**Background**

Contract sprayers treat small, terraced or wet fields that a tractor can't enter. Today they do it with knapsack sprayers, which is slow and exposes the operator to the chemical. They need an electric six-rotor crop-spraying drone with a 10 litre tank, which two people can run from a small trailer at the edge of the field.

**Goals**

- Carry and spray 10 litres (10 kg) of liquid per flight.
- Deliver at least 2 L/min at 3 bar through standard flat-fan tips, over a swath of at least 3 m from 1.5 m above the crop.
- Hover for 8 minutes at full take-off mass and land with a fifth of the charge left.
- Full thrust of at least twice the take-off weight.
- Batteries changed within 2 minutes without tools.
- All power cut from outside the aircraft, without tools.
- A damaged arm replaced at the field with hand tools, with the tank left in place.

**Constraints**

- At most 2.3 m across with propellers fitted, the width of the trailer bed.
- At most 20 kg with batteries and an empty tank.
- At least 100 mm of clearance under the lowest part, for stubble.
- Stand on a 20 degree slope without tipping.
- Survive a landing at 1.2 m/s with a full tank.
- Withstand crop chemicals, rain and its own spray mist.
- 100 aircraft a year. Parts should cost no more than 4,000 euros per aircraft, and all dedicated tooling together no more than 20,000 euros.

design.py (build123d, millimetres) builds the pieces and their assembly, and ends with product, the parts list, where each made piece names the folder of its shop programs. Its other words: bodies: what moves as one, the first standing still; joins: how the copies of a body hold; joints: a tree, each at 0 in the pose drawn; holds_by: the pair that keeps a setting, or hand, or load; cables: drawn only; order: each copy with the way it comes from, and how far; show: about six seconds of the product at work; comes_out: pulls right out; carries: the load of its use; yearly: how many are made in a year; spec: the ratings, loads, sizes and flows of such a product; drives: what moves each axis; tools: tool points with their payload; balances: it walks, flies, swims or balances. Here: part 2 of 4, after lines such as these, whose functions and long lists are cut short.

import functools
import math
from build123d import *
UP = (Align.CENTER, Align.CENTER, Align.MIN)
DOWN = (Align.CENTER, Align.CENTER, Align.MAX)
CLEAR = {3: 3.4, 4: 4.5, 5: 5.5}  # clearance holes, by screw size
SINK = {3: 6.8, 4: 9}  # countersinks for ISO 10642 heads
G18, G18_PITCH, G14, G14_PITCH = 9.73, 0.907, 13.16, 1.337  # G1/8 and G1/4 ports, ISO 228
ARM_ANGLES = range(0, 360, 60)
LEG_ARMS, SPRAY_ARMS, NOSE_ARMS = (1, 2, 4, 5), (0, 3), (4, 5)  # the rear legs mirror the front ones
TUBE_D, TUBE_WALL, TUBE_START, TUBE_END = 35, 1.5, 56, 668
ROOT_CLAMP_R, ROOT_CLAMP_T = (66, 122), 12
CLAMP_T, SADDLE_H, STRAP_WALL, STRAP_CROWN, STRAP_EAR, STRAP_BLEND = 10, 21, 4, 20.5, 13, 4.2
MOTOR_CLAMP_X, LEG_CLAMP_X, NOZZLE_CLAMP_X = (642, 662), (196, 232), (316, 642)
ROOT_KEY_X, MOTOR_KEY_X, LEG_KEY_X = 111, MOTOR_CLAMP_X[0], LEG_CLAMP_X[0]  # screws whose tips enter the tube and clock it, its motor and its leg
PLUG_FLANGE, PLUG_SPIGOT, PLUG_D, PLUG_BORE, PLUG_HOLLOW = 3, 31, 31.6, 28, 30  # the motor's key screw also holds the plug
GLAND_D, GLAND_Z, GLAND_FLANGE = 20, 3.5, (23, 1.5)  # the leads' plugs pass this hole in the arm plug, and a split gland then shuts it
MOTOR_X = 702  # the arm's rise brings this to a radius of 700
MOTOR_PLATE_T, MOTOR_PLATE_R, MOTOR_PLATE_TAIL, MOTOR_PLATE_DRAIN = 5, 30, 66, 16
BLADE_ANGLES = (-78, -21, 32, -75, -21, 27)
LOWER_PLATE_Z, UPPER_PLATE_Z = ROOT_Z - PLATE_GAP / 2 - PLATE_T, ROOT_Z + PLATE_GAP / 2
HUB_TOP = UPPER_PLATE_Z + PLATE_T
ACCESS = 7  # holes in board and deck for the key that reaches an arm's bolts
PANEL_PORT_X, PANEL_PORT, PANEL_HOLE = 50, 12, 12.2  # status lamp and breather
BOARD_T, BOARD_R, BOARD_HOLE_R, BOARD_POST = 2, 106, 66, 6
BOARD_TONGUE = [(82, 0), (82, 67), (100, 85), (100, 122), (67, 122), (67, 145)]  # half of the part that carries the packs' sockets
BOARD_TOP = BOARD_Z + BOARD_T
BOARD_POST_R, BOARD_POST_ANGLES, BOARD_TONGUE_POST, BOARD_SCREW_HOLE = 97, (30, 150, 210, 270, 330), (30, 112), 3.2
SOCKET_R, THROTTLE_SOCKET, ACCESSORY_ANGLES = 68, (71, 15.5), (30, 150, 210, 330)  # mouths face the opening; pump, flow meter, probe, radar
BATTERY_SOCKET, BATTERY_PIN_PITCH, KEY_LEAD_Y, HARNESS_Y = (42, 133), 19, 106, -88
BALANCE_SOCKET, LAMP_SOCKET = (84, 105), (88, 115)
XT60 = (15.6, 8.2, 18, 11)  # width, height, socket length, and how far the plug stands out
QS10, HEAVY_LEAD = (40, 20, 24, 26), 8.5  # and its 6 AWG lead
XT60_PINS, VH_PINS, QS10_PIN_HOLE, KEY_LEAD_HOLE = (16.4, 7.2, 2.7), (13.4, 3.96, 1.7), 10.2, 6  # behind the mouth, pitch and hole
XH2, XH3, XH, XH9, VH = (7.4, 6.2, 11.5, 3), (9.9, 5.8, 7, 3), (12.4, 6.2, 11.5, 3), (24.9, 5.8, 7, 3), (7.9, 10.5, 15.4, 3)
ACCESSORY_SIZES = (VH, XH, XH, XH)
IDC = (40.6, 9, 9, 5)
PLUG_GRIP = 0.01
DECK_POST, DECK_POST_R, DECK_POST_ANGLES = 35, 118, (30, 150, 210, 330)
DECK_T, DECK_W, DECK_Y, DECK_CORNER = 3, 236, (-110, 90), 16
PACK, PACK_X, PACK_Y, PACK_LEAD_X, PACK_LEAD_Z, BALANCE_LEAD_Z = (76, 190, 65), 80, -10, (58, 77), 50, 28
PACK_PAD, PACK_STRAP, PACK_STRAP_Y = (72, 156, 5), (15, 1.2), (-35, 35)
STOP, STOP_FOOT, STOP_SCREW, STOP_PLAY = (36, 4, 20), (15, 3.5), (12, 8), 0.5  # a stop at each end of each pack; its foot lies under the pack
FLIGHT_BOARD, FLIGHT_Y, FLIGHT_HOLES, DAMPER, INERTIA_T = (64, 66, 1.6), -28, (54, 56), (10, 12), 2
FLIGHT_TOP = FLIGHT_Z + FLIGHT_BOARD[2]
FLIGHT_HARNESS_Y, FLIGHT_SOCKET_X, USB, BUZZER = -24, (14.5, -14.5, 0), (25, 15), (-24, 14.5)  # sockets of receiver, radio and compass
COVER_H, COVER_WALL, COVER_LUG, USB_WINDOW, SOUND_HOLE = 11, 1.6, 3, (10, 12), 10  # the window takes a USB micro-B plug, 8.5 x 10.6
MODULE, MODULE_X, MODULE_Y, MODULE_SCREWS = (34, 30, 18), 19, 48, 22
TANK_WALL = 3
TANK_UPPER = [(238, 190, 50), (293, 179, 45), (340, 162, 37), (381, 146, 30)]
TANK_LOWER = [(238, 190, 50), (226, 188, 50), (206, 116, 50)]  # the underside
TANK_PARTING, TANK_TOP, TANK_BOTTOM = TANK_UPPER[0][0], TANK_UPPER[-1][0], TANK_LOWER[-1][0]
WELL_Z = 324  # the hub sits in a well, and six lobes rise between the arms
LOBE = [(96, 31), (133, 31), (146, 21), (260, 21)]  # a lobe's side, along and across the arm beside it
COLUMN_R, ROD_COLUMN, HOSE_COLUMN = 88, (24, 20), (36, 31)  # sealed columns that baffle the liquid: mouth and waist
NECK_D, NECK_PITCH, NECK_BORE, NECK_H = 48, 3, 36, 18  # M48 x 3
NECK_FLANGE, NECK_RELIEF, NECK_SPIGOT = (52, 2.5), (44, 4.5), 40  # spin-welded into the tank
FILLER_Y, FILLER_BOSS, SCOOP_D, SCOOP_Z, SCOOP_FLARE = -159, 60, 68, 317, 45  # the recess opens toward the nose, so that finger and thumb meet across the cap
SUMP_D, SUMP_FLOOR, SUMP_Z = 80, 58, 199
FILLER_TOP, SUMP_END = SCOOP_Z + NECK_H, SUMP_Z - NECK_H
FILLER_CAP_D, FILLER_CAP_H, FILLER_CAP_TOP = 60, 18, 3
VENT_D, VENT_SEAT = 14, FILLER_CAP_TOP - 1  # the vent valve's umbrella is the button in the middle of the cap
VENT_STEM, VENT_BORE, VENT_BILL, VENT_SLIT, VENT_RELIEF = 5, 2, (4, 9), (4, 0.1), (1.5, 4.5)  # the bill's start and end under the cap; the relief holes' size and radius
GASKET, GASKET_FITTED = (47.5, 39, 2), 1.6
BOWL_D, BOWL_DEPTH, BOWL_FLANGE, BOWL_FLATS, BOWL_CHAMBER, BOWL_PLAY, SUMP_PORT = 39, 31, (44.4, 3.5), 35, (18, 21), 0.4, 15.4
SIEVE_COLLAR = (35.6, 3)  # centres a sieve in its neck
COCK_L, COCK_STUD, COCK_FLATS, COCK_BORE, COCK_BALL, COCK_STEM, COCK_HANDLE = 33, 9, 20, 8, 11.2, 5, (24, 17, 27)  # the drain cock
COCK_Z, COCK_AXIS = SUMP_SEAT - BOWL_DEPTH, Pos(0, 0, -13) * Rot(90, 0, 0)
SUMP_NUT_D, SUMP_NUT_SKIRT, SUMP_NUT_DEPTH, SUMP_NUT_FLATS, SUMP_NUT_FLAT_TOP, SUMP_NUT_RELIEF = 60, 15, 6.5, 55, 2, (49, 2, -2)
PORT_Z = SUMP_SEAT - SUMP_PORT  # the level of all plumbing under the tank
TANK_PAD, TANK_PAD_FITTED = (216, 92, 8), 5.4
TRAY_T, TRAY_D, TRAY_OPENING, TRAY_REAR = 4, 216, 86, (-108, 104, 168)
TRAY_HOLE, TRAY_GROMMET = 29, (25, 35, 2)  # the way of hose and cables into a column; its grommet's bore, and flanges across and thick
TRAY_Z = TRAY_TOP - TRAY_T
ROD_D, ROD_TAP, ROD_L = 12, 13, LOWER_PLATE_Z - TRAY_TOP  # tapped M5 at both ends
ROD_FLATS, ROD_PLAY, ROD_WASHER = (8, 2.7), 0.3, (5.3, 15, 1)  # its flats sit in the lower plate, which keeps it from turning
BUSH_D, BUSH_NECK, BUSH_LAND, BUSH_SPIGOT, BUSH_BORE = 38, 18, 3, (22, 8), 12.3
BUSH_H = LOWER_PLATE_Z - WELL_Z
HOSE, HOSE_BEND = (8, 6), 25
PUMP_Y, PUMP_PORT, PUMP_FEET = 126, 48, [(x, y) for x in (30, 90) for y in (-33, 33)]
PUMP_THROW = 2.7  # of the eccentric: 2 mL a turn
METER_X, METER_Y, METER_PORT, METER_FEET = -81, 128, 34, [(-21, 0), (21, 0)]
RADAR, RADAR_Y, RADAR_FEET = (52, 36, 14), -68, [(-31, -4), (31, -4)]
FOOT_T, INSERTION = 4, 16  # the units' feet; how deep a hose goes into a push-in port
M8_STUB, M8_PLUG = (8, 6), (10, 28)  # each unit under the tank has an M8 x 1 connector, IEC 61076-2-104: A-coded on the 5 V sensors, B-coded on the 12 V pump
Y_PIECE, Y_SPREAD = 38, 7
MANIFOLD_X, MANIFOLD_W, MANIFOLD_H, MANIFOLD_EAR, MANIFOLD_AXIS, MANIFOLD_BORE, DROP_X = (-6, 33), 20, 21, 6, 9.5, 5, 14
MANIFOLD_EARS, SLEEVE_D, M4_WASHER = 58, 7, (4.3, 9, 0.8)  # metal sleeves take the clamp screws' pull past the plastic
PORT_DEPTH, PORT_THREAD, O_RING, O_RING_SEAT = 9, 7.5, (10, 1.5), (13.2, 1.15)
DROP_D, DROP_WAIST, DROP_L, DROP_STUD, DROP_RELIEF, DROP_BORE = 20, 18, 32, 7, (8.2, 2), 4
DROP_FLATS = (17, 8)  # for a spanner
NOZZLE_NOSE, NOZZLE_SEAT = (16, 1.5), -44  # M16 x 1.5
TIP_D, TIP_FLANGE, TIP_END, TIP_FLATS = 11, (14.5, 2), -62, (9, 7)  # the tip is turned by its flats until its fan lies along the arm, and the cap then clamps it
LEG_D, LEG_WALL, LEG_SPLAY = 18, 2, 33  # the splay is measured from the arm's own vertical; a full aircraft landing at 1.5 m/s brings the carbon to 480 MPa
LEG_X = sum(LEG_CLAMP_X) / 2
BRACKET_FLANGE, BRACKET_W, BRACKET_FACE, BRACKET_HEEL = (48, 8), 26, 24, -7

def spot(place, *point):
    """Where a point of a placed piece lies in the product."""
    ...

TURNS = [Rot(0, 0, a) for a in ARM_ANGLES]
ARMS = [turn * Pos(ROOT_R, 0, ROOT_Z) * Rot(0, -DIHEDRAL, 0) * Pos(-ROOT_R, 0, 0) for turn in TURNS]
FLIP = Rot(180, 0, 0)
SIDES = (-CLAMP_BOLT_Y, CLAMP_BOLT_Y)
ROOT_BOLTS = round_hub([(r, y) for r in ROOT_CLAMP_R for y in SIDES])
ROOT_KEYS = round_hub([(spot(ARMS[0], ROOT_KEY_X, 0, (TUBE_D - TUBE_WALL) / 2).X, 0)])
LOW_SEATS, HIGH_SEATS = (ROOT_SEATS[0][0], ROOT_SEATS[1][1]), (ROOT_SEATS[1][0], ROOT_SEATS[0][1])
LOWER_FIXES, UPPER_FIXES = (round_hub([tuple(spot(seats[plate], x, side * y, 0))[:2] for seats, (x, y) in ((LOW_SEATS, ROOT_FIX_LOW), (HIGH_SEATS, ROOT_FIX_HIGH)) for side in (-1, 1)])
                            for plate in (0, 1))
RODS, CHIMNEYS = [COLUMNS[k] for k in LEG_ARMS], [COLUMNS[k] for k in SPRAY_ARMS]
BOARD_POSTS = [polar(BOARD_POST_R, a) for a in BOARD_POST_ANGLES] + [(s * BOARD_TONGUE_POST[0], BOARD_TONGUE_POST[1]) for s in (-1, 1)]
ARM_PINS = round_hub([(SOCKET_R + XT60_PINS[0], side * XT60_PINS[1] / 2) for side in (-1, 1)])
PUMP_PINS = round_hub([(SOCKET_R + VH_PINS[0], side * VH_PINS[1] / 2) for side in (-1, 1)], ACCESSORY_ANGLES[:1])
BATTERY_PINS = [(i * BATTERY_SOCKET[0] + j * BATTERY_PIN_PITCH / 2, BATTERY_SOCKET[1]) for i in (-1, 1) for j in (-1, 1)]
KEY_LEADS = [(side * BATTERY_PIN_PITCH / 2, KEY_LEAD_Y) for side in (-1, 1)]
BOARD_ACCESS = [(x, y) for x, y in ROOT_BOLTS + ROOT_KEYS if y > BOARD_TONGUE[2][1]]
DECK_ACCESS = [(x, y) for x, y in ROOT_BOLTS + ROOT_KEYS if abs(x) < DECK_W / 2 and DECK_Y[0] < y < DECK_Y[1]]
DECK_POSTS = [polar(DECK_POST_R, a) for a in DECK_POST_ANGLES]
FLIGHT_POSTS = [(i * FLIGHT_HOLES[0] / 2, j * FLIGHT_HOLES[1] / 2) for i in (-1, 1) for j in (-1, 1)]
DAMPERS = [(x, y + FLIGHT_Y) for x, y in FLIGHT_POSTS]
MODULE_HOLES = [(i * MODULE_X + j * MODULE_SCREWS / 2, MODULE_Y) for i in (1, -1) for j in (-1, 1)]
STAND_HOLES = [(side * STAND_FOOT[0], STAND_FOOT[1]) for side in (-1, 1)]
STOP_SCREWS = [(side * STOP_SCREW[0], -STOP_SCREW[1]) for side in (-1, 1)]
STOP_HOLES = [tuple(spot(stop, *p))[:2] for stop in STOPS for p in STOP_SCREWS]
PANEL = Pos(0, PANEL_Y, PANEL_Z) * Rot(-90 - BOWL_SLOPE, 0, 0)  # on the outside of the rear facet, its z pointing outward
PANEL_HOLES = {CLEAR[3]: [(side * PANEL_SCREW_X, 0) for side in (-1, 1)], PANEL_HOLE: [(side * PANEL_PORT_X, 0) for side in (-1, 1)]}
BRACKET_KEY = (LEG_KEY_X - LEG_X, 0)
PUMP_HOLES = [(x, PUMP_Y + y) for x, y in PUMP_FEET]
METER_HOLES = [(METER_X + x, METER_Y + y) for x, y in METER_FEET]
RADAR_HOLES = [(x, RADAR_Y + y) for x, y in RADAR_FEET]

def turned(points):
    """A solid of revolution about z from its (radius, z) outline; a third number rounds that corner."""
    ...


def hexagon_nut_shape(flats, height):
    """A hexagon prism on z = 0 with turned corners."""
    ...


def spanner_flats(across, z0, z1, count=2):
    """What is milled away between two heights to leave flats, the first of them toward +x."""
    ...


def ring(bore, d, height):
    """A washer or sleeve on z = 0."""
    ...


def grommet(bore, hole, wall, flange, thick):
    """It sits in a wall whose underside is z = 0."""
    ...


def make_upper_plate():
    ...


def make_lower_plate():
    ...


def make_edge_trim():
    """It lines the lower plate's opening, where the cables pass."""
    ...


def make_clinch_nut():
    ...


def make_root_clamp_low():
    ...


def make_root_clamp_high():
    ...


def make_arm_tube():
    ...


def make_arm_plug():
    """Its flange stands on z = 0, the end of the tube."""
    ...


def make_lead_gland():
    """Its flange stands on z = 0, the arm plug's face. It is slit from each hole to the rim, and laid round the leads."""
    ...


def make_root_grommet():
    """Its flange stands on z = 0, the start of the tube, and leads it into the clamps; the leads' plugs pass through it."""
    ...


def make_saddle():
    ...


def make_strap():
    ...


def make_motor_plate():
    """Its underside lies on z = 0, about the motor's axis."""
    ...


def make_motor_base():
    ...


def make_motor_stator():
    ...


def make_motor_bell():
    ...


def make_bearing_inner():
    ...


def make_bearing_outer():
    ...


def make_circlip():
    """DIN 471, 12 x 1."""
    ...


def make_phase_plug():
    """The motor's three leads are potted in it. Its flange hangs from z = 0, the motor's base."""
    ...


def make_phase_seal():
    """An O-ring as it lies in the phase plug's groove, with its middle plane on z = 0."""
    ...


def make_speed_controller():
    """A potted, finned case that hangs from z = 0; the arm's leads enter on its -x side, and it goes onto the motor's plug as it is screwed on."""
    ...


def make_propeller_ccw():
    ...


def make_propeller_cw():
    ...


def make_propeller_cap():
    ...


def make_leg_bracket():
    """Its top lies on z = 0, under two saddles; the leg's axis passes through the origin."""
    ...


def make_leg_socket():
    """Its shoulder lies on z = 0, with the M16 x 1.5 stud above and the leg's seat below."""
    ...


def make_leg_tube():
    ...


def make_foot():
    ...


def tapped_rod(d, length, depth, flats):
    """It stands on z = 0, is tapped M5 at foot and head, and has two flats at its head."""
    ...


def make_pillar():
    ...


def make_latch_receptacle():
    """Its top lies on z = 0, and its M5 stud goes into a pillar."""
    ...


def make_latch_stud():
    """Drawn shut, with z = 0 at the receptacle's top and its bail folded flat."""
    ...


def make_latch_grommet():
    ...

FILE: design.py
# ======== Boards, deck and avionics


def make_power_board():
    with BuildPart() as board:
        with BuildSketch() as flat:
            Circle(BOARD_R)
            Polygon(*BOARD_TONGUE, *[(-x, y) for x, y in BOARD_TONGUE[::-1]], align=None)
            fillet(flat.vertices().filter_by(lambda v: v.Y > BOARD_TONGUE[2][1] - 1), 2.5)
            Circle(BOARD_HOLE_R, mode=Mode.SUBTRACT)
            with PolarLocations(ROOT_CLAMP_R[0] - ACCESS / 2, 6), Locations(*[(0, y) for y in SIDES]):
                SlotCenterToCenter(ACCESS, ACCESS, mode=Mode.SUBTRACT)  # notches over the inner bolts
            for places, d in ((BOARD_POSTS, BOARD_SCREW_HOLE), (ARM_PINS, XT60_PINS[2]), (PUMP_PINS, VH_PINS[2]), (BATTERY_PINS, QS10_PIN_HOLE), (KEY_LEADS, KEY_LEAD_HOLE), (BOARD_ACCESS, ACCESS)):
                with Locations(*places):
                    Circle(d / 2, mode=Mode.SUBTRACT)
        extrude(amount=BOARD_T)
    return board.part


def flight_plate(thickness, hole):
    with BuildPart() as plate:
        with BuildSketch():
            RectangleRounded(*FLIGHT_BOARD[:2], 4)
            with Locations(*FLIGHT_POSTS):
                Circle(hole / 2, mode=Mode.SUBTRACT)
        extrude(amount=thickness)
    return plate.part


def make_flight_board():
    return flight_plate(FLIGHT_BOARD[2], BOARD_SCREW_HOLE)


def make_inertia_plate():
    """It hangs with the flight board on the gel mounts, and brings their resonance below the rotors' speed."""
    return flight_plate(INERTIA_T, CLEAR[3])


def make_flight_cover():
    w, l = FLIGHT_BOARD[:2]
    with BuildPart() as cover:
        with BuildSketch():
            RectangleRounded(w, l, 4)
        extrude(amount=COVER_H)
        with BuildSketch():
            RectangleRounded(w - 2 * COVER_WALL, l - 2 * COVER_WALL, 2)
            with Locations(*FLIGHT_POSTS):
                Rectangle(11, 11, mode=Mode.SUBTRACT)
        extrude(amount=COVER_H - COVER_WALL, mode=Mode.SUBTRACT)
        with Locations(*[(x, y, COVER_H) for x, y in FLIGHT_POSTS]):
            CounterBoreHole(CLEAR[3] / 2, 3.3, COVER_H - COVER_LUG)
        with Locations((0, FLIGHT_HARNESS_Y)):
            Box(IDC[0] + 1.4, IDC[1] + 2, COVER_H, align=UP, mode=Mode.SUBTRACT)
        with Locations((0, l / 2)):
            Box(2 * FLIGHT_SOCKET_X[0] + XH[0] + 0.8, 4 * COVER_WALL, XH[1] + 1, align=UP, mode=Mode.SUBTRACT)
        with BuildSketch(Plane.XY.offset(COVER_H)):
            with Locations(USB):
                RectangleRounded(*USB_WINDOW, 2)
            with Locations(BUZZER):
                Circle(SOUND_HOLE / 2)
        extrude(amount=-COVER_WALL, mode=Mode.SUBTRACT)
    return cover.part


def make_deck():
    with BuildPart() as deck:
        with BuildSketch():
            with Locations((0, sum(DECK_Y) / 2)):
                RectangleRounded(DECK_W, DECK_Y[1] - DECK_Y[0], DECK_CORNER)
            with Locations((0, HARNESS_Y)):
                RectangleRounded(IDC[0] + 15, IDC[1] + 9, 6, mode=Mode.SUBTRACT)
            with Locations(*[(side * (PACK_X - PACK[0] / 2 - 1), y) for side in (-1, 1) for y in PACK_STRAP_Y]):
                SlotOverall(PACK_STRAP[0] + 5, 3, rotation=90, mode=Mode.SUBTRACT)
            for places, d in ((DECK_POSTS, CLEAR[4]), (MODULE_HOLES + STAND_HOLES + STOP_HOLES + DAMPERS, CLEAR[3]), (DECK_ACCESS, ACCESS)):
                with Locations(*places):
                    Circle(d / 2, mode=Mode.SUBTRACT)
        extrude(amount=DECK_T)
    return deck.part


def make_battery_pad():
    """About the middle of the right pack; turned over, it suits the left one."""
    with BuildPart() as pad:
        with BuildSketch():
            RectangleRounded(*PACK_PAD[:2], 8)
            for places, d in ((DECK_POSTS, 12), (DECK_ACCESS, ACCESS)):
                with Locations(*[(x - PACK_X, y - PACK_Y) for x, y in places if x > 0]):
                    Circle(d / 2, mode=Mode.SUBTRACT)
        extrude(amount=PACK_PAD[2])
    return pad.part


def make_pack_stop():
    """The face that meets a pack's end lies on y = 0. The notch in its foot passes the key for an arm's bolt."""
    (wide, thick, high), (long, foot) = STOP, STOP_FOOT
    with BuildPart() as stop:
        with BuildSketch(Plane.YZ) as section:
            Polygon((-long, 0), (thick, 0), (thick, high), (thick / 2, high), (0, high - 5), (0, foot), (-long, foot), align=None)
            fillet(section.vertices().sort_by_distance((0, foot, 0))[0], 2)
        extrude(amount=wide / 2, both=True)
        with BuildSketch():
            with Locations((0, -long)):
                SlotOverall(2 * long - 12, ACCESS + 3, rotation=90)
        extrude(amount=foot, mode=Mode.SUBTRACT)
        with Locations(*[(x, y, foot) for x, y in STOP_SCREWS]):
            CounterSinkHole(CLEAR[3] / 2, SINK[3] / 2, counter_sink_angle=90)
    return stop.part


def make_battery():
    with BuildPart() as pack:
        Box(*PACK, align=UP)
        fillet(pack.edges(), 4)
    return pack.part


def make_battery_strap():
    """Closed round a pack and the deck, whose underside is z = 0."""
    height = DECK_T + PACK_PAD[2] + PACK[2]
    with BuildPart() as strap:
        with BuildSketch(Plane.XZ) as loop:
            with Locations((0, height / 2)):
                Rectangle(PACK[0] + 2 * PACK_STRAP[1], height + 2 * PACK_STRAP[1])
                fillet(loop.vertices().group_by(Axis.Y)[-1], 4 + PACK_STRAP[1])
                Rectangle(PACK[0], height - 8, mode=Mode.SUBTRACT)
                RectangleRounded(PACK[0], height, 4, mode=Mode.SUBTRACT)
            Rectangle(PACK[0], 8, align=(Align.CENTER, Align.MIN), mode=Mode.SUBTRACT)
        extrude(amount=PACK_STRAP[0] / 2, both=True)
    return strap.part


def keyed_outline(size, inset):
    """A plug's section; one corner is cut off so that it goes in one way only."""
    with BuildSketch(mode=Mode.PRIVATE) as outline:
        Rectangle(size[0] - 2 * inset, size[1] - 2 * inset)
        chamfer(outline.vertices().group_by(Axis.X)[-1].sort_by(Axis.Y)[-1], size[1] / 5)
    return outline.sketch


def socket_body(size):
    """A board socket whose mouth lies on z = 0 and looks to +z."""
    with BuildPart() as socket:
        Box(*size[:3], align=DOWN)
        extrude(keyed_outline(size, 0.9), amount=-size[2] / 2, mode=Mode.SUBTRACT)
    return socket.part


def plug_body(size):
    with BuildPart() as plug:
        extrude(keyed_outline(size, 0.3), amount=size[3])
        extrude(keyed_outline(size, 0.9 - PLUG_GRIP), amount=-size[2] / 2)
    return plug.part


def make_arm_socket():
    return socket_body(XT60)


def make_arm_lead_plug():
    return plug_body(XT60)


def make_battery_socket():
    return socket_body(QS10)


def make_battery_plug():
    return plug_body(QS10)


def make_signal_socket():
    return socket_body(XH)


def make_signal_plug():
    return plug_body(XH)


def make_throttle_socket():
    return socket_body(XH2)


def make_throttle_plug():
    return plug_body(XH2)


def make_pump_socket():
    return socket_body(VH)


def make_pump_plug():
    return plug_body(VH)


def make_lamp_socket():
    return socket_body(XH3)


def make_lamp_plug():
    return plug_body(XH3)


def make_balance_socket():
    return socket_body(XH9)


def make_balance_plug():
    return plug_body(XH9)


def make_harness_socket():
    return socket_body(IDC)


def make_harness_plug():
    return plug_body(IDC)


def radio_case(mast_d, mast_h):
    with BuildPart() as case:
        Box(*MODULE, align=UP)
        fillet(case.edges().filter_by(Axis.Z), 3)
        with Locations((0, 5, MODULE[2])):
            add(turned([(0, 0), (mast_d / 2, 0), (mast_d / 2, mast_h, 1), (0, mast_h)]))
        with GridLocations(MODULE_SCREWS, 1, 2, 1):
            Cylinder(3 / 2, 7, align=UP, mode=Mode.SUBTRACT)
    return case.part


def make_receiver():
    return radio_case(8, 10)  # with its SMA plug


def make_radio():
    return radio_case(9, 55)  # with its whip


def make_damper():
    d, h = DAMPER
    with BuildPart() as damper:
        add(turned([(0, -8), (1.5, -8), (1.5, 0), (d / 2, 0), (d / 2, h), (1.5, h), (1.5, h - 4.5), (0, h - 4.5)]))
    return damper.part


# ======== Tank


def tank_section(z, flat, corner):
    with BuildSketch(Plane.XY.offset(z), mode=Mode.PRIVATE) as section:
        RegularPolygon(flat, 6, major_radius=False)
        fillet(section.vertices(), corner)
    return section.sketch


def lobe_section(z, wall, draft):
    side = [Vector(*p).rotate(Axis.Z, -30) for p in LOBE]
    with BuildSketch(Plane.XY.offset(z), mode=Mode.PRIVATE) as section:
        Polygon(*side, *[Vector(p.X, -p.Y) for p in side[::-1]], align=None)
        offset(amount=-wall - draft, kind=Kind.INTERSECTION)
        corners = section.vertices().sort_by(Axis.X)
        fillet(corners[2:4], 9 + wall)
        fillet([section.vertices().sort_by_distance(v)[0] for v in [*corners[:2], *corners[4:]]], 9 - wall)
    return section.sketch


@functools.cache
def tank_well(wall):
    """The room that the hub and the arms take out of the tank's top."""
    lobe = loft([lobe_section(WELL_Z - 4, wall, 0.1), lobe_section(WELL_Z + 76, wall, 2)], ruled=True, mode=Mode.PRIVATE)
    with BuildPart(mode=Mode.PRIVATE) as well:
        with Locations((0, 0, WELL_Z - wall)):
            Cylinder(300, 70, align=UP)
        with PolarLocations(0, 6, 30):
            add(lobe, mode=Mode.SUBTRACT)
        fillet([e for rim in well.faces().sort_by(Axis.Z)[0].inner_wires() for e in rim.edges()], 5 + wall)
    return well.part


def tank_column(size, wall):
    """The two tapered cores that meet at the parting line and leave a sealed tube through the tank."""
    mouth, waist, top, bottom = size[0] / 2 + wall, size[1] / 2 + wall, WELL_Z - wall, TANK_BOTTOM + wall
    low = waist + 1
    return turned([(0, top + 1), (mouth + 9, top + 1), (mouth + 9, top), (mouth, top, 4 + wall - 2 * wall * bool(wall)), (waist, TANK_PARTING), (low, bottom, 4 + wall - 2 * wall * bool(wall)),
                   (low + 8, bottom), (low + 8, bottom - 1), (0, bottom - 1)])


def scoop_section(z, r):
    apex = r / math.sin(math.radians(SCOOP_FLARE))
    half = (apex + SCOOP_D) * math.tan(math.radians(SCOOP_FLARE))
    with BuildSketch(Plane.XY.offset(z), mode=Mode.PRIVATE) as section:
        Polygon((half, -SCOOP_D), (0, apex), (-half, -SCOOP_D), align=None)
        fillet(section.vertices().sort_by(Axis.Y)[-1], r)
    return section.sketch


def tank_scoop(wall):
    """The recess round the filler cap."""
    r = SCOOP_D / 2 + wall
    with BuildPart(mode=Mode.PRIVATE) as recess:
        loft([scoop_section(SCOOP_Z - wall, r), scoop_section(TANK_TOP + 5, r + 1.5)], ruled=True)
        fillet(recess.edges().group_by(Axis.Z)[0].sort_by(Axis.Y)[1:], 3 + wall)
    return recess.part


@functools.cache
def tank_body(wall):
    """The tank as one solid, or with a wall the room inside it."""
    boss, recess = FILLER_BOSS / 2 - wall, tank_scoop(wall)
    with BuildPart(mode=Mode.PRIVATE) as body:
        loft([tank_section(z - wall * (z == TANK_TOP), flat - wall * (0.7 if z == TANK_TOP else 1.05), corner - wall) for z, flat, corner in TANK_UPPER])
        loft([tank_section(z + rise * wall, flat - inset * wall, corner - wall) for (z, flat, corner), rise, inset in zip(TANK_LOWER, (0, 0.8, 1), (1.05, 0.9, 0.1))], ruled=True)
        fillet(body.edges().filter_by(Plane.XY).group_by(Axis.Z)[1], 10 - wall)
        fillet(body.faces().sort_by(Axis.Z)[-1].edges(), 8 - wall)
        add(tank_well(wall), mode=Mode.SUBTRACT)
        fillet(body.edges(Select.NEW), 4 - wall)
        with Locations((0, FILLER_Y)):
            add(turned([(0, TANK_PARTING + 2), (boss + 0.6, TANK_PARTING + 2), (boss, SCOOP_Z + 6), (0, SCOOP_Z + 6)]))
            add(recess, mode=Mode.SUBTRACT)
        fillet(body.edges(Select.NEW), 3.5 - wall)
        add(turned([(0, TANK_BOTTOM + wall), (SUMP_D / 2 - 0.3 * wall, TANK_BOTTOM + wall), (SUMP_FLOOR / 2 - 0.3 * wall, SUMP_Z + wall, 6 - wall), (0, SUMP_Z + wall)]))
        for places, size in ((RODS, ROD_COLUMN), (CHIMNEYS, HOSE_COLUMN)):
            column = tank_column(size, wall)
            with Locations(*places):
                add(column, mode=Mode.SUBTRACT)
    return body.part


def make_tank():
    with BuildPart() as tank:
        add(tank_body(0))
        add(tank_body(TANK_WALL), mode=Mode.SUBTRACT)
        with Locations((0, FILLER_Y, SCOOP_Z), (0, 0, SUMP_Z)):
            Cylinder(NECK_SPIGOT / 2, 4 * TANK_WALL, mode=Mode.SUBTRACT)
    return tank.part


def make_tank_neck():
    """Its flange lies on z = 0, on the tank's skin."""
    r, bore, spigot, (flange, thick), (relief, wide) = NECK_D / 2, NECK_BORE / 2, NECK_SPIGOT / 2, NECK_FLANGE, NECK_RELIEF
    with BuildPart() as neck:
        add(turned([(bore, NECK_H), (r - 1, NECK_H), (r, NECK_H - 1), (r, thick + wide), (relief / 2, thick + wide), (relief / 2, thick), (flange / 2, thick), (flange / 2, 0),
                    (spigot, 0), (spigot, 0.5 - TANK_WALL), (spigot - 0.5, -TANK_WALL), (bore, -TANK_WALL)]))
    return neck.part


def make_filler_cap():
    """Its gasket bears on z = 0."""
    r, skirt = FILLER_CAP_D / 2, FILLER_CAP_TOP - FILLER_CAP_H
    with BuildPart() as cap:
        add(turned([(0, 0), (NECK_D / 2, 0), (NECK_D / 2, skirt), (r, skirt), (r, FILLER_CAP_TOP, 2.5), (r - 7, FILLER_CAP_TOP), (r - 8, VENT_SEAT), (0, VENT_SEAT)]))
        with PolarLocations(r + 1.5, 24):
            Cylinder(2.4, 2 * FILLER_CAP_H, mode=Mode.SUBTRACT)  # grip
        Hole(VENT_STEM / 2)
        with PolarLocations(VENT_RELIEF[1], 2):
            Hole(VENT_RELIEF[0] / 2)
    return cap.part


def make_vent_valve():
    """It snaps into the cap, whose underside is z = 0. The duckbill lets air in and keeps the liquid back; the umbrella presses on the cap and lifts when a warm tank swells."""
    r, stem, bore, (start, end), lip = VENT_D / 2, VENT_STEM / 2, VENT_BORE / 2, VENT_BILL, VENT_SEAT - 0.2
    with BuildPart() as valve:
        add(turned([(bore, FILLER_CAP_TOP), (r - 1, FILLER_CAP_TOP), (r, lip), (r - 0.8, lip), (r - 1.4, VENT_SEAT + 0.3), (stem, VENT_SEAT + 0.3), (stem, 0), (stem + 0.6, 0),
                    (stem, -1.5), (stem, -end), (0, -end), (0, 1 - end), (bore, -start)]))
        with BuildSketch(Plane.YZ):
            Polygon((stem, -start), (0.4, -end), (stem, -end), align=None)
            mirror(about=Plane.YZ)
        extrude(amount=VENT_STEM, both=True, mode=Mode.SUBTRACT)
        with Locations((0, 0, -start)):
            Box(*VENT_SLIT, end - start, align=DOWN, mode=Mode.SUBTRACT)  # the lips lie shut; the cut between them is drawn with a width
    return valve.part


def make_gasket():
    with BuildPart() as gasket:
        Cylinder(GASKET[0] / 2, GASKET[2], align=UP)
        Hole(GASKET[1] / 2)
    return gasket.part


def sieve(depth):
    """A slotted basket that hangs from a rim on z = 0, centred by its collar; its mesh is left out."""
    r, rim, collar, deep = NECK_BORE / 2 - 2.5, GASKET_FITTED - 0.1, SIEVE_COLLAR[0] / 2, SIEVE_COLLAR[1]
    with BuildPart() as basket:
        add(turned([(0, -depth), (r, -depth), (r, -deep - 2), (collar, -deep), (collar, 0), (GASKET[1] / 2 - 0.3, 0), (GASKET[1] / 2 - 0.3, rim), (r - 1.2, rim), (r - 1.2, 1.2 - depth), (0, 1.2 - depth)]))
        with Locations((0, 0, -depth)), PolarLocations(0, 3):
            with Locations((r, 0), (-r, 0)):
                Box(r, 7, depth - deep - 2, align=UP, mode=Mode.SUBTRACT)
    return basket.part


def make_filler_sieve():
    return sieve(40)


def make_strainer():
    return sieve(20)


def make_sump_bowl():
    """Its gasket lies on z = 0; the pump's port looks to +x, the probe's to -x, the drain's down. It turns freely until its nut is tight."""
    r, (flange, thick), (chamber, deep) = BOWL_D / 2, BOWL_FLANGE, BOWL_CHAMBER
    with BuildPart() as bowl:
        add(turned([(0, -BOWL_DEPTH), (r - 1, -BOWL_DEPTH), (r, 1 - BOWL_DEPTH), (r, -thick), (flange / 2, -thick), (flange / 2, 0), (chamber / 2, 0), (chamber / 2, -deep), (0, -deep)]))
        add(spanner_flats(BOWL_FLATS, -BOWL_DEPTH, -SUMP_NUT_DEPTH), mode=Mode.SUBTRACT)  # the ports' faces
        with Locations((0, 0, -SUMP_PORT)):
            Cylinder(G18 / 2, BOWL_D, rotation=(0, 90, 0), mode=Mode.SUBTRACT)
        Hole(G14 / 2)
    return bowl.part


def make_drain_cock_body():
    """It hangs from z = 0 by its G1/4 stud; its stem looks to -y."""
    with BuildPart() as body:
        add(turned([(0, COCK_STUD), (G14 / 2 - 0.8, COCK_STUD), (G14 / 2, COCK_STUD - 0.8), (G14 / 2, 0), (COCK_FLATS / 2 - 0.5, 0), (COCK_FLATS / 2 - 0.5, 12 - COCK_L), (6, 10 - COCK_L), (6, -COCK_L), (0, -COCK_L)]))
        with Locations(FLIP):
            add(hexagon_nut_shape(COCK_FLATS, 5))
        with Locations(COCK_AXIS):
            Cylinder(COCK_STEM, COCK_HANDLE[1] - 0.3, align=UP)
            Cylinder(COCK_STEM / 2 + 0.05, COCK_HANDLE[1], align=UP, mode=Mode.SUBTRACT)
            Sphere(COCK_BALL / 2 + 0.05, mode=Mode.SUBTRACT)
        Hole(COCK_BORE / 2)
    return body.part


def make_drain_cock_handle():
    """Ball, stem and handle about z; its bore and handle lie along x."""
    long, low, top = COCK_HANDLE
    with BuildPart() as handle:
        Sphere(COCK_BALL / 2)
        Cylinder(COCK_STEM / 2, low, align=UP)
        Cylinder(COCK_BORE / 2, COCK_BALL, rotation=(0, 90, 0), mode=Mode.SUBTRACT)
        with BuildSketch(Plane.XY.offset(low)):
            Circle(COCK_STEM)
            SlotOverall(long, 5.5)
        extrude(amount=top - low)
    return handle.part


def make_sump_nut():
    """A union nut; z = 0 is the top of the bowl's flange."""
    r, neck, (relief, high, low) = SUMP_NUT_D / 2, NECK_D / 2, SUMP_NUT_RELIEF
    pocket, hole, lip = (BOWL_FLANGE[0] + BOWL_PLAY) / 2, (BOWL_D + BOWL_PLAY) / 2, -BOWL_FLANGE[1]
    with BuildPart() as nut:
        add(turned([(hole, -SUMP_NUT_DEPTH), (r - 1, -SUMP_NUT_DEPTH), (r, 1 - SUMP_NUT_DEPTH), (r, SUMP_NUT_SKIRT - 1), (r - 1, SUMP_NUT_SKIRT), (neck + 0.5, SUMP_NUT_SKIRT),
                    (neck, SUMP_NUT_SKIRT - 0.5), (neck, high), (relief / 2, high), (relief / 2, low), (pocket, low), (pocket, lip), (hole + 0.5, lip), (hole, lip - 0.5)]))
        add(spanner_flats(SUMP_NUT_FLATS, -SUMP_NUT_DEPTH, SUMP_NUT_FLAT_TOP, 4), mode=Mode.SUBTRACT)
    return nut.part


def make_tank_tray():
    left, right, rear = TRAY_REAR
    with BuildPart() as tray:
        with BuildSketch() as flat:
            Circle(TRAY_D / 2)
            with Locations((left, 0)):
                Rectangle(right - left, rear, align=(Align.MIN, Align.MIN))
            fillet(flat.vertices().filter_by(lambda v: v.Y > 1), 10)
            Circle(TRAY_OPENING / 2, mode=Mode.SUBTRACT)
            with Locations(*CHIMNEYS):
                Circle(TRAY_HOLE / 2, mode=Mode.SUBTRACT)
            with Locations((-16, 130)):
                RectangleRounded(62, 52, 10, mode=Mode.SUBTRACT)  # lightening
            with Locations((60, PUMP_Y)):
                RectangleRounded(60, 44, 10, mode=Mode.SUBTRACT)
            with PolarLocations(72, 6, 30):
                Circle(13, mode=Mode.SUBTRACT)
        extrude(amount=TRAY_T)
        for places, d in ((RODS, CLEAR[5]), (PUMP_HOLES, 4), (METER_HOLES + RADAR_HOLES, 3)):
            with Locations(*places):
                Hole(d / 2)
    return tray.part


def make_tank_pad():
    with BuildPart() as pad:
        with BuildSketch():
            Circle(TANK_PAD[0] / 2)
            Circle(TANK_PAD[1] / 2, mode=Mode.SUBTRACT)
            with Locations(*RODS):
                Circle(ROD_D / 2 + 2, mode=Mode.SUBTRACT)
            with PolarLocations(COLUMN_R + 15, 2):
                SlotCenterToCenter(30, TRAY_GROMMET[1] + 1, mode=Mode.SUBTRACT)
        extrude(amount=TANK_PAD[2])
    return pad.part


def make_tray_grommet():
    return grommet(TRAY_GROMMET[0], TRAY_HOLE, TRAY_T, *TRAY_GROMMET[1:])


def make_tie_rod():
    return tapped_rod(ROD_D, ROD_L + ROD_FLATS[1], ROD_TAP, ROD_FLATS)


def make_tank_bush():
    """It stands on the well's floor, z = 0, centres a column on its tie rod and holds the tank down."""
    spigot, long = BUSH_SPIGOT[0] / 2, BUSH_SPIGOT[1]
    with BuildPart() as bush:
        add(turned([(BUSH_BORE / 2, BUSH_H), (BUSH_NECK / 2, BUSH_H), (BUSH_D / 2, BUSH_LAND), (BUSH_D / 2, 0), (spigot, 0), (spigot, 2 - long), (spigot - 2, -long), (BUSH_BORE / 2, -long)]))
    return bush.part


# ======== Spray system


def push_in_port(tube, reach):
    """The hole for a tube in a port whose mouth lies at z = reach."""
    return turned([(0, reach - INSERTION), (tube / 2, reach - INSERTION), (tube / 2, reach), (0, reach)])


def m8_stub(boss):
    """A unit's connector: its thread stands on z = 0, over a boss of that depth."""
    return turned([(0, M8_STUB[1]), (M8_STUB[0] / 2, M8_STUB[1]), (M8_STUB[0] / 2, 0), (M8_PLUG[0] / 2, 0), (M8_PLUG[0] / 2, -boss), (0, -boss)])


def make_unit_plug():
    """Its nut seats on z = 0."""
    (d, long), (stub, deep) = M8_PLUG, M8_STUB
    with BuildPart() as plug:
        add(turned([(stub / 2, 0), (d / 2, 0), (d / 2, 18), (3, long), (0, long), (0, deep + 1), (stub / 2, deep + 1)]))
    return plug.part


# Where the connectors stand on their units
PUMP_STUB = Pos(108, -27, 0) * Rot(90, 0, 0)
METER_STUB = Rot(0, 0, -45) * Pos(16, 0, 14) * Rot(0, 90, 0)
PROBE_STUB = Pos(0, 0, 10)
RADAR_STUB = Pos(RADAR[0] / 2 + 1, 8, -8) * Rot(0, 90, 0)

def make_pump_body():
    """Its ports lie on the y axis, the inlet toward -y."""
    top = TRAY_Z - PORT_Z
    with BuildPart() as pump:
        with BuildSketch(Plane.YZ.offset(-18)):
            RectangleRounded(58, 54, 9)
        extrude(amount=56)
        with BuildSketch(Plane.YZ.offset(38)):
            Circle(26)
        extrude(amount=82)
        fillet(pump.edges().group_by(Axis.X)[-1], 4)
        with Locations((-18, 0, 0)):
            Box(14, 34, 30, align=(Align.MAX, Align.CENTER, Align.CENTER))  # pressure switch
        with BuildSketch(Plane.XY.offset(top)):
            with Locations((60, 0)):
                RectangleRounded(76, 80, 6)
            with Locations(*PUMP_FEET):
                Circle(CLEAR[4] / 2, mode=Mode.SUBTRACT)
        extrude(amount=-FOOT_T)
        with Locations((60, 0, top)):
            Box(70, 24, top - 20, align=DOWN)
        with Locations(PUMP_STUB):
            add(m8_stub(3))
        Cylinder(10, 2 * PUMP_PORT, rotation=(90, 0, 0))
        Cylinder(3, 2 * PUMP_PORT, rotation=(90, 0, 0), mode=Mode.SUBTRACT)
        for tilt in (90, -90):
            add(push_in_port(HOSE[0], PUMP_PORT), rotation=(tilt, 0, 0), mode=Mode.SUBTRACT)
        add(turned([(0, 14), (14, 14), (14, 32), (3.02, 32), (3.02, 44), (18, 44), (18, 106), (3.02, 106), (3.02, 120), (0, 120)]), rotation=(0, 90, 0), mode=Mode.SUBTRACT)
    return pump.part


def make_pump_rotor():
    with BuildPart() as rotor:
        add(turned([(0, 16), (3, 16), (3, 44.1), (6, 44.1), (6, 48), (17.5, 48), (17.5, 92), (8, 92), (8, 105.9), (3, 105.9), (3, 119), (0, 119)]), rotation=(0, 90, 0))
        with Locations((24, 0, PUMP_THROW)):
            Cylinder(10, 10, rotation=(0, 90, 0))  # the eccentric
    return rotor.part


def make_flow_meter():
    top = TRAY_Z - PORT_Z
    with BuildPart() as meter:
        add(turned([(0, -12), (15, -12, 3), (15, top), (0, top)]))
        with BuildSketch(Plane.XY.offset(top)):
            SlotCenterToCenter(2 * METER_FEET[1][0], 10)
            with Locations(*METER_FEET):
                Circle(CLEAR[3] / 2, mode=Mode.SUBTRACT)
        extrude(amount=-FOOT_T)
        with Locations(METER_STUB):
            add(m8_stub(3))
        Cylinder(7, 2 * METER_PORT, rotation=(90, 0, 0))
        Cylinder(3, 2 * METER_PORT, rotation=(90, 0, 0), mode=Mode.SUBTRACT)
        for tilt in (90, -90):
            add(push_in_port(HOSE[0], METER_PORT), rotation=(tilt, 0, 0), mode=Mode.SUBTRACT)
    return meter.part


def make_y_piece():
    """Its stem points to -z and plugs into a push-in port."""
    with BuildPart() as fork:
        with BuildSketch():
            SlotCenterToCenter(2 * Y_SPREAD, 14)
        extrude(amount=Y_PIECE)
        chamfer(fork.edges().group_by(Axis.Z)[0], 4)
        Cylinder(HOSE[0] / 2, INSERTION, align=DOWN)
        with Locations((0, 0, 10)):
            Cylinder(3, INSERTION + 10, align=DOWN, mode=Mode.SUBTRACT)
            Box(2 * Y_SPREAD + 6, 6, 8, mode=Mode.SUBTRACT)
        with GridLocations(2 * Y_SPREAD, 1, 2, 1):
            add(turned([(0, 10), (2.9, 10), (2.9, Y_PIECE), (0, Y_PIECE)]), mode=Mode.SUBTRACT)
            add(push_in_port(HOSE[0], Y_PIECE), mode=Mode.SUBTRACT)
    return fork.part


def make_hose_fitting():
    """Its hexagon seats on z = 0, and the hose stops 2.5 above that."""
    tube, r, stud, flats, height = HOSE[0] / 2, G18 / 2, 6, 14, 21
    with BuildPart() as fitting:
        add(hexagon_nut_shape(flats, 5))
        add(turned([(0, -stud), (r - 0.6, -stud), (r, 0.6 - stud), (r, 0), (flats / 2 - 0.1, 0), (flats / 2 - 0.1, height - 3), (tube + 1, height - 2.5),
                    (tube + 1, height - 1.4), (tube + 2, height - 1.4), (tube + 2, height), (0, height)]))
        Hole(HOSE[1] / 2)
        with Locations((0, 0, 2.5)):
            Cylinder(tube, height, align=UP, mode=Mode.SUBTRACT)
    return fitting.part


def make_port_plug():
    with BuildPart() as plug:
        add(turned([(0, -6), (G18 / 2, -6), (G18 / 2, 0), (7, 0), (7, 3, 0.6), (0, 3)]))
        with BuildSketch(Plane.XY.offset(3)):
            RegularPolygon(2.5, 6, major_radius=False)
        extrude(amount=-5, mode=Mode.SUBTRACT)
    return plug.part


def make_level_probe():
    with BuildPart() as probe:
        add(hexagon_nut_shape(14, 6))
        add(turned([(0, -15), (3.5, -11), (3.5, -8), (G18 / 2, -8), (G18 / 2, 0), (0, 0)]))
        with Locations(PROBE_STUB):
            add(m8_stub(5))
    return probe.part


def make_radar():
    with BuildPart() as radar:
        Box(*RADAR, align=DOWN)
        fillet(radar.edges().filter_by(Axis.Z), 4)
        with BuildSketch():
            with Locations((0, RADAR_FEET[0][1])):
                SlotCenterToCenter(2 * RADAR_FEET[1][0], 9)
            with Locations(*RADAR_FEET):
                Circle(CLEAR[3] / 2, mode=Mode.SUBTRACT)
        extrude(amount=-FOOT_T)
        with Locations(RADAR_STUB):
            add(m8_stub(2))
    return radar.part


def make_manifold():
    """Its top lies on z = 0, its ears under a saddle; the liquid passes along x and leaves downward."""
    start, end = MANIFOLD_X
    with BuildPart() as block:
        with BuildSketch():
            with Locations((start, 0)):
                RectangleRounded(end - start, MANIFOLD_W, 1, align=(Align.MIN, Align.CENTER))
        extrude(amount=-MANIFOLD_H)
        with BuildSketch() as ears:
            RectangleRounded(-2 * start, MANIFOLD_EARS, 3)
            with Locations((start, 0)):
                Rectangle(end - start - 2, MANIFOLD_W, align=(Align.MIN, Align.CENTER))
            fillet(ears.vertices().filter_by(lambda v: abs(v.X + start) < 0.1 and abs(v.Y) < MANIFOLD_W), 4.5)
        extrude(amount=-MANIFOLD_EAR)
        with Locations(*[(0, y) for y in SIDES]):
            Hole(SLEEVE_D / 2 + 0.05)
        for x, tilt in ((start, -90), (end, 90)):
            with Locations(Pos(x, 0, -MANIFOLD_AXIS) * Rot(0, tilt, 0)):
                CounterBoreHole(MANIFOLD_BORE / 2, G18 / 2, PORT_DEPTH)
        with Locations(Pos(DROP_X, 0, -MANIFOLD_H) * FLIP):
            CounterBoreHole(MANIFOLD_BORE / 2, G18 / 2, PORT_DEPTH, depth=MANIFOLD_H - MANIFOLD_AXIS)
            Hole(O_RING_SEAT[0] / 2, O_RING_SEAT[1])
    return block.part


def make_nozzle_drop():
    """Its shoulder lies on z = 0, with a G1/8 stud above and a G1/8 port at its foot."""
    r, waist, stud, neck, relief = DROP_D / 2, DROP_WAIST / 2, G18 / 2, DROP_RELIEF[0] / 2, DROP_RELIEF[1]
    with BuildPart() as drop:
        add(turned([(DROP_BORE / 2, DROP_STUD), (stud - 0.7, DROP_STUD), (stud, DROP_STUD - 0.7), (stud, relief), (neck, relief), (neck, 0), (waist, 0), (waist, -4), (r, -8), (r, 1 - DROP_L), (r - 1, -DROP_L),
                    (stud, -DROP_L), (stud, PORT_DEPTH - DROP_L), (DROP_BORE / 2, PORT_DEPTH - DROP_L)]))
        add(spanner_flats(DROP_FLATS[0], -DROP_L, DROP_FLATS[1] - DROP_L), mode=Mode.SUBTRACT)
    return drop.part


def make_o_ring():
    with BuildPart() as seal:
        Torus(sum(O_RING) / 2, O_RING[1] / 2)
    return seal.part


def make_nozzle_body():
    """It hangs from z = 0; the anti-drip valve looks to -x."""
    with BuildPart() as body:
        add(turned([(0, 6), (G18 / 2, 6), (G18 / 2, 0), (9, 0), (9, -26), (NOZZLE_NOSE[0] / 2, -28), (NOZZLE_NOSE[0] / 2, NOZZLE_SEAT), (0, NOZZLE_SEAT)]))
        with Locations(Pos(0, 0, -15) * Rot(0, -90, 0)):
            add(turned([(0, 0), (7, 0), (7, 9), (15.5, 13, 7), (15.5, 39, 11), (0, 39)]))
        Hole(DROP_BORE / 2)
    return body.part


def make_nozzle_cap():
    """A union nut: it draws the tip's flange against the body."""
    lip = NOZZLE_SEAT - TIP_FLANGE[1]
    with BuildPart() as cap:
        add(turned([(NOZZLE_NOSE[0] / 2, -31), (11, -31), (13, -35), (13, -47, 3), (7, -53), (TIP_D / 2 + 0.2, -53), (TIP_D / 2 + 0.2, lip), (NOZZLE_NOSE[0] / 2, lip)]))
    return cap.part


def make_nozzle_tip():
    """Its slit, and with it the fan, lies along x: along the arm and across the line of flight."""
    (flange, thick), (flats, high) = TIP_FLANGE, TIP_FLATS
    with BuildPart() as tip:
        add(turned([(DROP_BORE / 2, NOZZLE_SEAT), (flange / 2, NOZZLE_SEAT), (flange / 2, NOZZLE_SEAT - thick), (TIP_D / 2, NOZZLE_SEAT - thick), (TIP_D / 2, TIP_END, 3),
                    (0.5, TIP_END), (0.5, TIP_END + 4), (DROP_BORE / 2, TIP_END + 6)]))
        add(spanner_flats(flats, TIP_END, TIP_END + high), rotation=(0, 0, 90), mode=Mode.SUBTRACT)
        with Locations((0, 0, TIP_END)):
            Box(TIP_D, 1, 4, mode=Mode.SUBTRACT)
    return tip.part


def hose(points, bend=HOSE_BEND):
    """A hose through the points, drawn from the first of them."""
    points = [Vector(p) - Vector(points[0]) for p in points]
    with BuildPart() as tube:
        with BuildLine() as way:
            FilletPolyline(*points, radius=bend)
        with BuildSketch(Plane((0, 0, 0), z_dir=points[1])):
            Circle(HOSE[0] / 2)
            Circle(HOSE[1] / 2, mode=Mode.SUBTRACT)
        sweep(path=way.wire())
    return tube.part


HOSE_Z = (WELL_Z + LOWER_PLATE_Z) / 2 + 0.5
HOSE_UNDER_ARM = -SADDLE_H - MANIFOLD_AXIS
Y_PIECE_Y = METER_Y - METER_PORT
SUCTION_WAY = [(x, y, PORT_Z) for x, y in ((BOWL_FLATS / 2 + 2.5, 0), (66, 0), (66, 52), (0, 52), (0, PUMP_Y - PUMP_PORT + INSERTION))]  # its loop lets the bowl come down for cleaning
PRESSURE_WAY = [(0, PUMP_Y + PUMP_PORT - INSERTION, PORT_Z), (0, 204, PORT_Z), (METER_X, 204, PORT_Z), (METER_X, METER_Y + METER_PORT - INSERTION, PORT_Z)]
LINK_FROM, LINK_TO = NOZZLE_CLAMP_X[0] + MANIFOLD_X[1] + 2.5, NOZZLE_CLAMP_X[1] + MANIFOLD_X[0] - 2.5
LINK_WAY = [(LINK_FROM, 0, 0), (LINK_FROM + 45, 0, 0), (LINK_FROM + 110, 0, -5), (LINK_TO - 45, 0, 0), (LINK_TO, 0, 0)]


def feed_way(arm, side, detour):
    """From the Y-piece up a column of the tank and out under a side arm."""
    x = CHIMNEYS[SPRAY_ARMS.index(arm)][0]
    return [(METER_X + side * Y_SPREAD, Y_PIECE_Y - Y_PIECE + INSERTION, PORT_Z), *detour, (x, 0, PORT_Z), (x, 0, HOSE_Z), (math.copysign(180, x), 0, HOSE_Z),
            tuple(spot(ARMS[arm], 255, 0, HOSE_UNDER_ARM)), tuple(spot(ARMS[arm], NOZZLE_CLAMP_X[0] + MANIFOLD_X[0] - 2.5, 0, HOSE_UNDER_ARM))]


LEFT_WAY = feed_way(3, -1, [])
RIGHT_WAY = feed_way(0, 1, [(METER_X + Y_SPREAD, -42, PORT_Z), (40, -42, PORT_Z)])


def make_suction_hose():
    return hose(SUCTION_WAY)


def make_pressure_hose():
    return hose(PRESSURE_WAY)


def make_left_hose():
    return hose(LEFT_WAY)


def make_right_hose():
    return hose(RIGHT_WAY)


def make_link_hose():
    return hose(LINK_WAY, bend=400)


# ======== Fasteners


def screw(d, length, head, key, key_depth):
    """A screw whose head, given as (radius, z) points, bears on z = 0."""
    tip = 0.12 * d
    with BuildPart() as part:
        add(turned([(0, -length), (d / 2 - tip, -length), (d / 2, tip - length), *head, (0, head[-1][1])]))
        with BuildSketch(Plane.XY.offset(head[-1][1])):
            RegularPolygon(key / 2, 6, major_radius=False)
        extrude(amount=-key_depth, mode=Mode.SUBTRACT)
    return part.part


def make_cap_screw(d, length):
    r, key = {3: (2.75, 2.5), 4: (3.5, 3)}[d]
    return screw(d, length, [(d / 2, 0), (r, 0), (r, 0.9 * d), (0.9 * r, d)], key, 0.55 * d)


def make_button_screw(d, length):
    r, key, h = {3: (2.85, 2, 1.65), 4: (3.8, 2.5, 2.2), 5: (4.75, 3, 2.75)}[d]
    return screw(d, length, [(d / 2, 0), (r, 0), (r, 0.15 * h), (0.8 * r, 0.8 * h, d / 2), (0.45 * r, h)], key, 0.6 * h)


def make_countersunk_screw(d, length):
    return screw(d, length, [(d / 2, -0.62 * d), (1.12 * d, 0)], {3: 2, 4: 2.5}[d], 0.45 * d)


def make_nut(d, flats, steel, height):
    with BuildPart() as nut:
        add(hexagon_nut_shape(flats, steel))
        if height > steel:
            add(turned([(0, steel), (0.47 * flats, steel), (0.47 * flats, height, 0.6), (0, height)]))  # the nylon ring's collar
        Hole(d / 2)
    return nut.part


def make_board_standoff():
    with BuildPart() as standoff:
        add(hexagon_nut_shape(5.5, BOARD_POST))
        Cylinder(3 / 2, 6, align=DOWN)
        with Locations((0, 0, BOARD_POST)):
            Cylinder(3 / 2, 4.5, align=DOWN, mode=Mode.SUBTRACT)
    return standoff.part


def make_deck_standoff():
    with BuildPart() as standoff:
        add(hexagon_nut_shape(8, DECK_POST))
        with Locations(FLIP, Pos(0, 0, DECK_POST)):
            Cylinder(4 / 2, 10, align=DOWN, mode=Mode.SUBTRACT)
    return standoff.part


# ======== Places


def at(points, z, turn=Rot(0, 0, 0)):
    return [Pos(x, y, z) * turn for x, y in points]


def on(frames, places):
    return [frame * place for frame in frames for place in places]


LEG_FRAMES, SPRAY_FRAMES = [ARMS[k] for k in LEG_ARMS], [ARMS[k] for k in SPRAY_ARMS]
MOTOR_PLATES = on(ARMS, [Pos(MOTOR_X, 0, SADDLE_H)])
MOTORS = on(MOTOR_PLATES, [Pos(0, 0, MOTOR_PLATE_T)])
ROTORS = [motor * Rot(0, 0, blade - arm) for motor, blade, arm in zip(MOTORS, BLADE_ANGLES, ARM_ANGLES)]
BRACKETS = on(LEG_FRAMES, [Pos(LEG_X, 0, -SADDLE_H)])
LEGS = on(BRACKETS, [Rot(0, -LEG_SPLAY, 0)])
MANIFOLDS = on(SPRAY_FRAMES, [Pos(x, 0, -SADDLE_H) for x in NOZZLE_CLAMP_X])  # inner and outer, right and then left
DROPS = on(MANIFOLDS, [Pos(DROP_X, 0, -MANIFOLD_H)])
NOZZLES = on(DROPS, [Pos(0, 0, -DROP_L)])
INLET, OUTLET = [Pos(x, 0, -MANIFOLD_AXIS) * Rot(0, tilt, 0) for x, tilt in zip(MANIFOLD_X, (-90, 90))]
SUMP_OUTLET, SUMP_PROBE = [Pos(side * BOWL_FLATS / 2, 0, PORT_Z) * Rot(0, side * 90, 0) for side in (1, -1)]
FITTINGS = on(MANIFOLDS, [INLET]) + on(MANIFOLDS[::2], [OUTLET]) + [SUMP_OUTLET]
MOTOR_CLAMPS = on(ARMS, [Pos(x, 0, 0) for x in MOTOR_CLAMP_X])
NOZZLE_CLAMPS = [2 * k for k in SPRAY_ARMS]  # those of the motor clamps that carry an outer nozzle
PLAIN_CLAMPS = [i for i in range(len(MOTOR_CLAMPS)) if i not in NOZZLE_CLAMPS]
HANGERS = on(LEG_FRAMES, [Pos(x, 0, 0) for x in LEG_CLAMP_X]) + on(SPRAY_FRAMES, [Pos(NOZZLE_CLAMP_X[0], 0, 0)])  # clamps of legs and inner nozzles
CLAMP_SCREWS, STRAP_SCREWS = (at([(0, y) for y in SIDES], z) for z in (SADDLE_H + MOTOR_PLATE_T, STRAP_EAR))
LEG_CLAMPS, INNER_NOZZLE_CLAMPS = HANGERS[:2 * len(LEG_ARMS)], HANGERS[2 * len(LEG_ARMS):]
MANIFOLD_BOLTS = on(MANIFOLDS, at([(0, y) for y in SIDES], -MANIFOLD_EAR))
INWARD = Rot(0, -90, 0) * Rot(0, 0, -90)  # a socket lying on the board, its mouth toward -x
ARM_SOCKETS = on(TURNS, [Pos(SOCKET_R, 0, BOARD_TOP + XT60[1] / 2) * INWARD])
THROTTLE_SOCKETS = on(TURNS, [Pos(*THROTTLE_SOCKET, BOARD_TOP + XH2[1] / 2) * INWARD])
PUMP_SOCKET, *SENSOR_SOCKETS = [Rot(0, 0, a) * Pos(SOCKET_R, 0, BOARD_TOP + size[1] / 2) * INWARD for a, size in zip(ACCESSORY_ANGLES, ACCESSORY_SIZES)]
SIGNAL_SOCKETS = SENSOR_SOCKETS + [Pos(x, FLIGHT_Y + FLIGHT_BOARD[1] / 2, FLIGHT_TOP + XH[1] / 2) * Rot(0, 0, -90) * INWARD for x in FLIGHT_SOCKET_X]
BATTERY_SOCKETS = [Pos(s * BATTERY_SOCKET[0], BATTERY_SOCKET[1], BOARD_TOP + QS10[2]) for s in (1, -1)]
BALANCE_SOCKETS = [Pos(s * BALANCE_SOCKET[0], BALANCE_SOCKET[1], BOARD_TOP + XH9[2]) for s in (1, -1)]
LAMP_SEAT = Pos(*LAMP_SOCKET, BOARD_TOP + XH3[2])
BREATHER, LAMP = [PANEL * Pos(x, y) for x, y in PANEL_HOLES[PANEL_HOLE]]
UNIT_PLUGS = [Pos(0, PUMP_Y, PORT_Z) * PUMP_STUB, Pos(METER_X, METER_Y, PORT_Z) * METER_STUB, SUMP_PROBE * PROBE_STUB, Pos(0, RADAR_Y, TRAY_Z) * RADAR_STUB]
COCK_BALL_AT = Pos(0, 0, COCK_Z) * COCK_AXIS
HARNESS_SOCKETS = [Pos(0, HARNESS_Y, BOARD_TOP + IDC[2]), Pos(0, FLIGHT_Y + FLIGHT_HARNESS_Y, FLIGHT_TOP + IDC[2])]
FILLER_SEAT = FILLER_TOP + GASKET_FITTED

if __name__ == "__main__":
    root_low, root_high, arm_tube, arm_plug, saddle, strap = make_root_clamp_low(), make_root_clamp_high(), make_arm_tube(), make_arm_plug(), make_saddle(), make_strap()
    motor_plate, motor_base, stator, bell, controller = make_motor_plate(), make_motor_base(), make_motor_stator(), make_motor_bell(), make_speed_controller()
    inner_ring, outer_ring, circlip, phase_plug, gland = make_bearing_inner(), make_bearing_outer(), make_circlip(), make_phase_plug(), make_lead_gland()
    propeller_cw, propeller_ccw, propeller_cap = make_propeller_cw(), make_propeller_ccw(), make_propeller_cap()
    bracket, leg_socket, leg_tube, foot = make_leg_bracket(), make_leg_socket(), make_leg_tube(), make_foot()
    pillar, receptacle, latch_stud, latch_grommet = make_pillar(), make_latch_receptacle(), make_latch_stud(), make_latch_grommet()
    battery_pad, battery, battery_strap, pack_stop, damper = make_battery_pad(), make_battery(), make_battery_strap(), make_pack_stop(), make_damper()
    arm_socket, lead_plug, signal_socket, signal_plug = make_arm_socket(), make_arm_lead_plug(), make_signal_socket(), make_signal_plug()
    throttle_socket, throttle_plug = make_throttle_socket(), make_throttle_plug()
    battery_socket, battery_plug, harness_socket, harness_plug = make_battery_socket(), make_battery_plug(), make_harness_socket(), make_harness_plug()
    balance_socket, balance_plug, unit_plug, tray_grommet = make_balance_socket(), make_balance_plug(), make_unit_plug(), make_tray_grommet()
    tie_rod, tank_bush, tank_neck, gasket, link_hose = make_tie_rod(), make_tank_bush(), make_tank_neck(), make_gasket(), make_link_hose()
    manifold, drop, o_ring, nozzle_body, nozzle_cap, nozzle_tip = make_manifold(), make_nozzle_drop(), make_o_ring(), make_nozzle_body(), make_nozzle_cap(), make_nozzle_tip()
    fitting, port_plug, root_grommet, phase_seal = make_hose_fitting(), make_port_plug(), make_root_grommet(), make_phase_seal()
    root_bolt, root_key, key_screw, leg_key = make_cap_screw(4, 55), make_cap_screw(3, 12), make_cap_screw(4, 12), make_cap_screw(4, 16)
    clamp_screw, nozzle_screw, long_screw = make_cap_screw(4, 45), make_cap_screw(4, 50), make_cap_screw(4, 60)
    motor_screw, fixing_screw, stop_screw = make_countersunk_screw(4, 12), make_countersunk_screw(3, 8), make_countersunk_screw(3, 12)
    rod_screw, m4_screw = make_button_screw(5, 12), make_button_screw(4, 8)
    propeller_screw, controller_screw, m3_screw, board_screw = make_button_screw(3, 22), make_button_screw(3, 12), make_button_screw(3, 8), make_button_screw(3, 6)
    m3_nut, m4_nut, port_nut, clinch_nut = make_nut(3, 5.5, 2.4, 4), make_nut(4, 7, 3.2, 5), make_nut(PANEL_PORT, 15, 3, 3), make_clinch_nut()
    m4_washer, rod_washer, sleeve = ring(*M4_WASHER), ring(*ROD_WASHER), ring(M4_WASHER[0], SLEEVE_D, MANIFOLD_EAR)
    board_post, deck_post = make_board_standoff(), make_deck_standoff()
    assembly = Compound(children=[
        Pos(0, 0, LOWER_PLATE_Z) * make_lower_plate(),  # Lower plate-1
        Pos(0, 0, LOWER_PLATE_Z) * make_edge_trim(),  # Edge trim-1
        Pos(0, 0, UPPER_PLATE_Z) * make_upper_plate(),  # Upper plate-1
        *[turn * seat * root_low for seat in LOW_SEATS for turn in TURNS],  # Root clamp low
        *[turn * seat * root_high for seat in HIGH_SEATS for turn in TURNS],  # Root clamp high
        *[p * fixing_screw for p in at(LOWER_FIXES, LOWER_PLATE_Z, FLIP) + at(UPPER_FIXES, HUB_TOP)],  # Root clamp screw
        *[p * root_bolt for p in at(ROOT_BOLTS, HUB_TOP)],  # Root bolt
        *[p * clinch_nut for p in at(ROOT_BOLTS, LOWER_PLATE_Z, FLIP)],  # Root nut
        *[p * root_key for p in at(ROOT_KEYS, HUB_TOP)],  # Root key screw
        *[p * key_screw for p in on(MOTORS, [Pos(MOTOR_KEY_X - MOTOR_X, 0, 0)])],  # Key screw
        *[p * leg_key for p in on(BRACKETS, at([BRACKET_KEY], -BRACKET_FLANGE[1], FLIP))],  # Leg key screw
        *[arm * Pos(TUBE_START, 0, 0) * arm_tube for arm in ARMS],  # Arm tube
        *[arm * Pos(TUBE_START, 0, 0) * Rot(0, -90, 0) * root_grommet for arm in ARMS],  # Root grommet
        *[arm * Pos(TUBE_END, 0, 0) * Rot(0, 90, 0) * arm_plug for arm in ARMS[:NOSE_ARMS[0]]],  # Arm plug
        *[ARMS[k] * Pos(TUBE_END, 0, 0) * Rot(0, 90, 0) * arm_plug for k in NOSE_ARMS],  # Nose arm plug
        *[arm * Pos(TUBE_END + PLUG_FLANGE, 0, GLAND_Z) * Rot(0, 90, 0) * gland for arm in ARMS],  # Lead gland
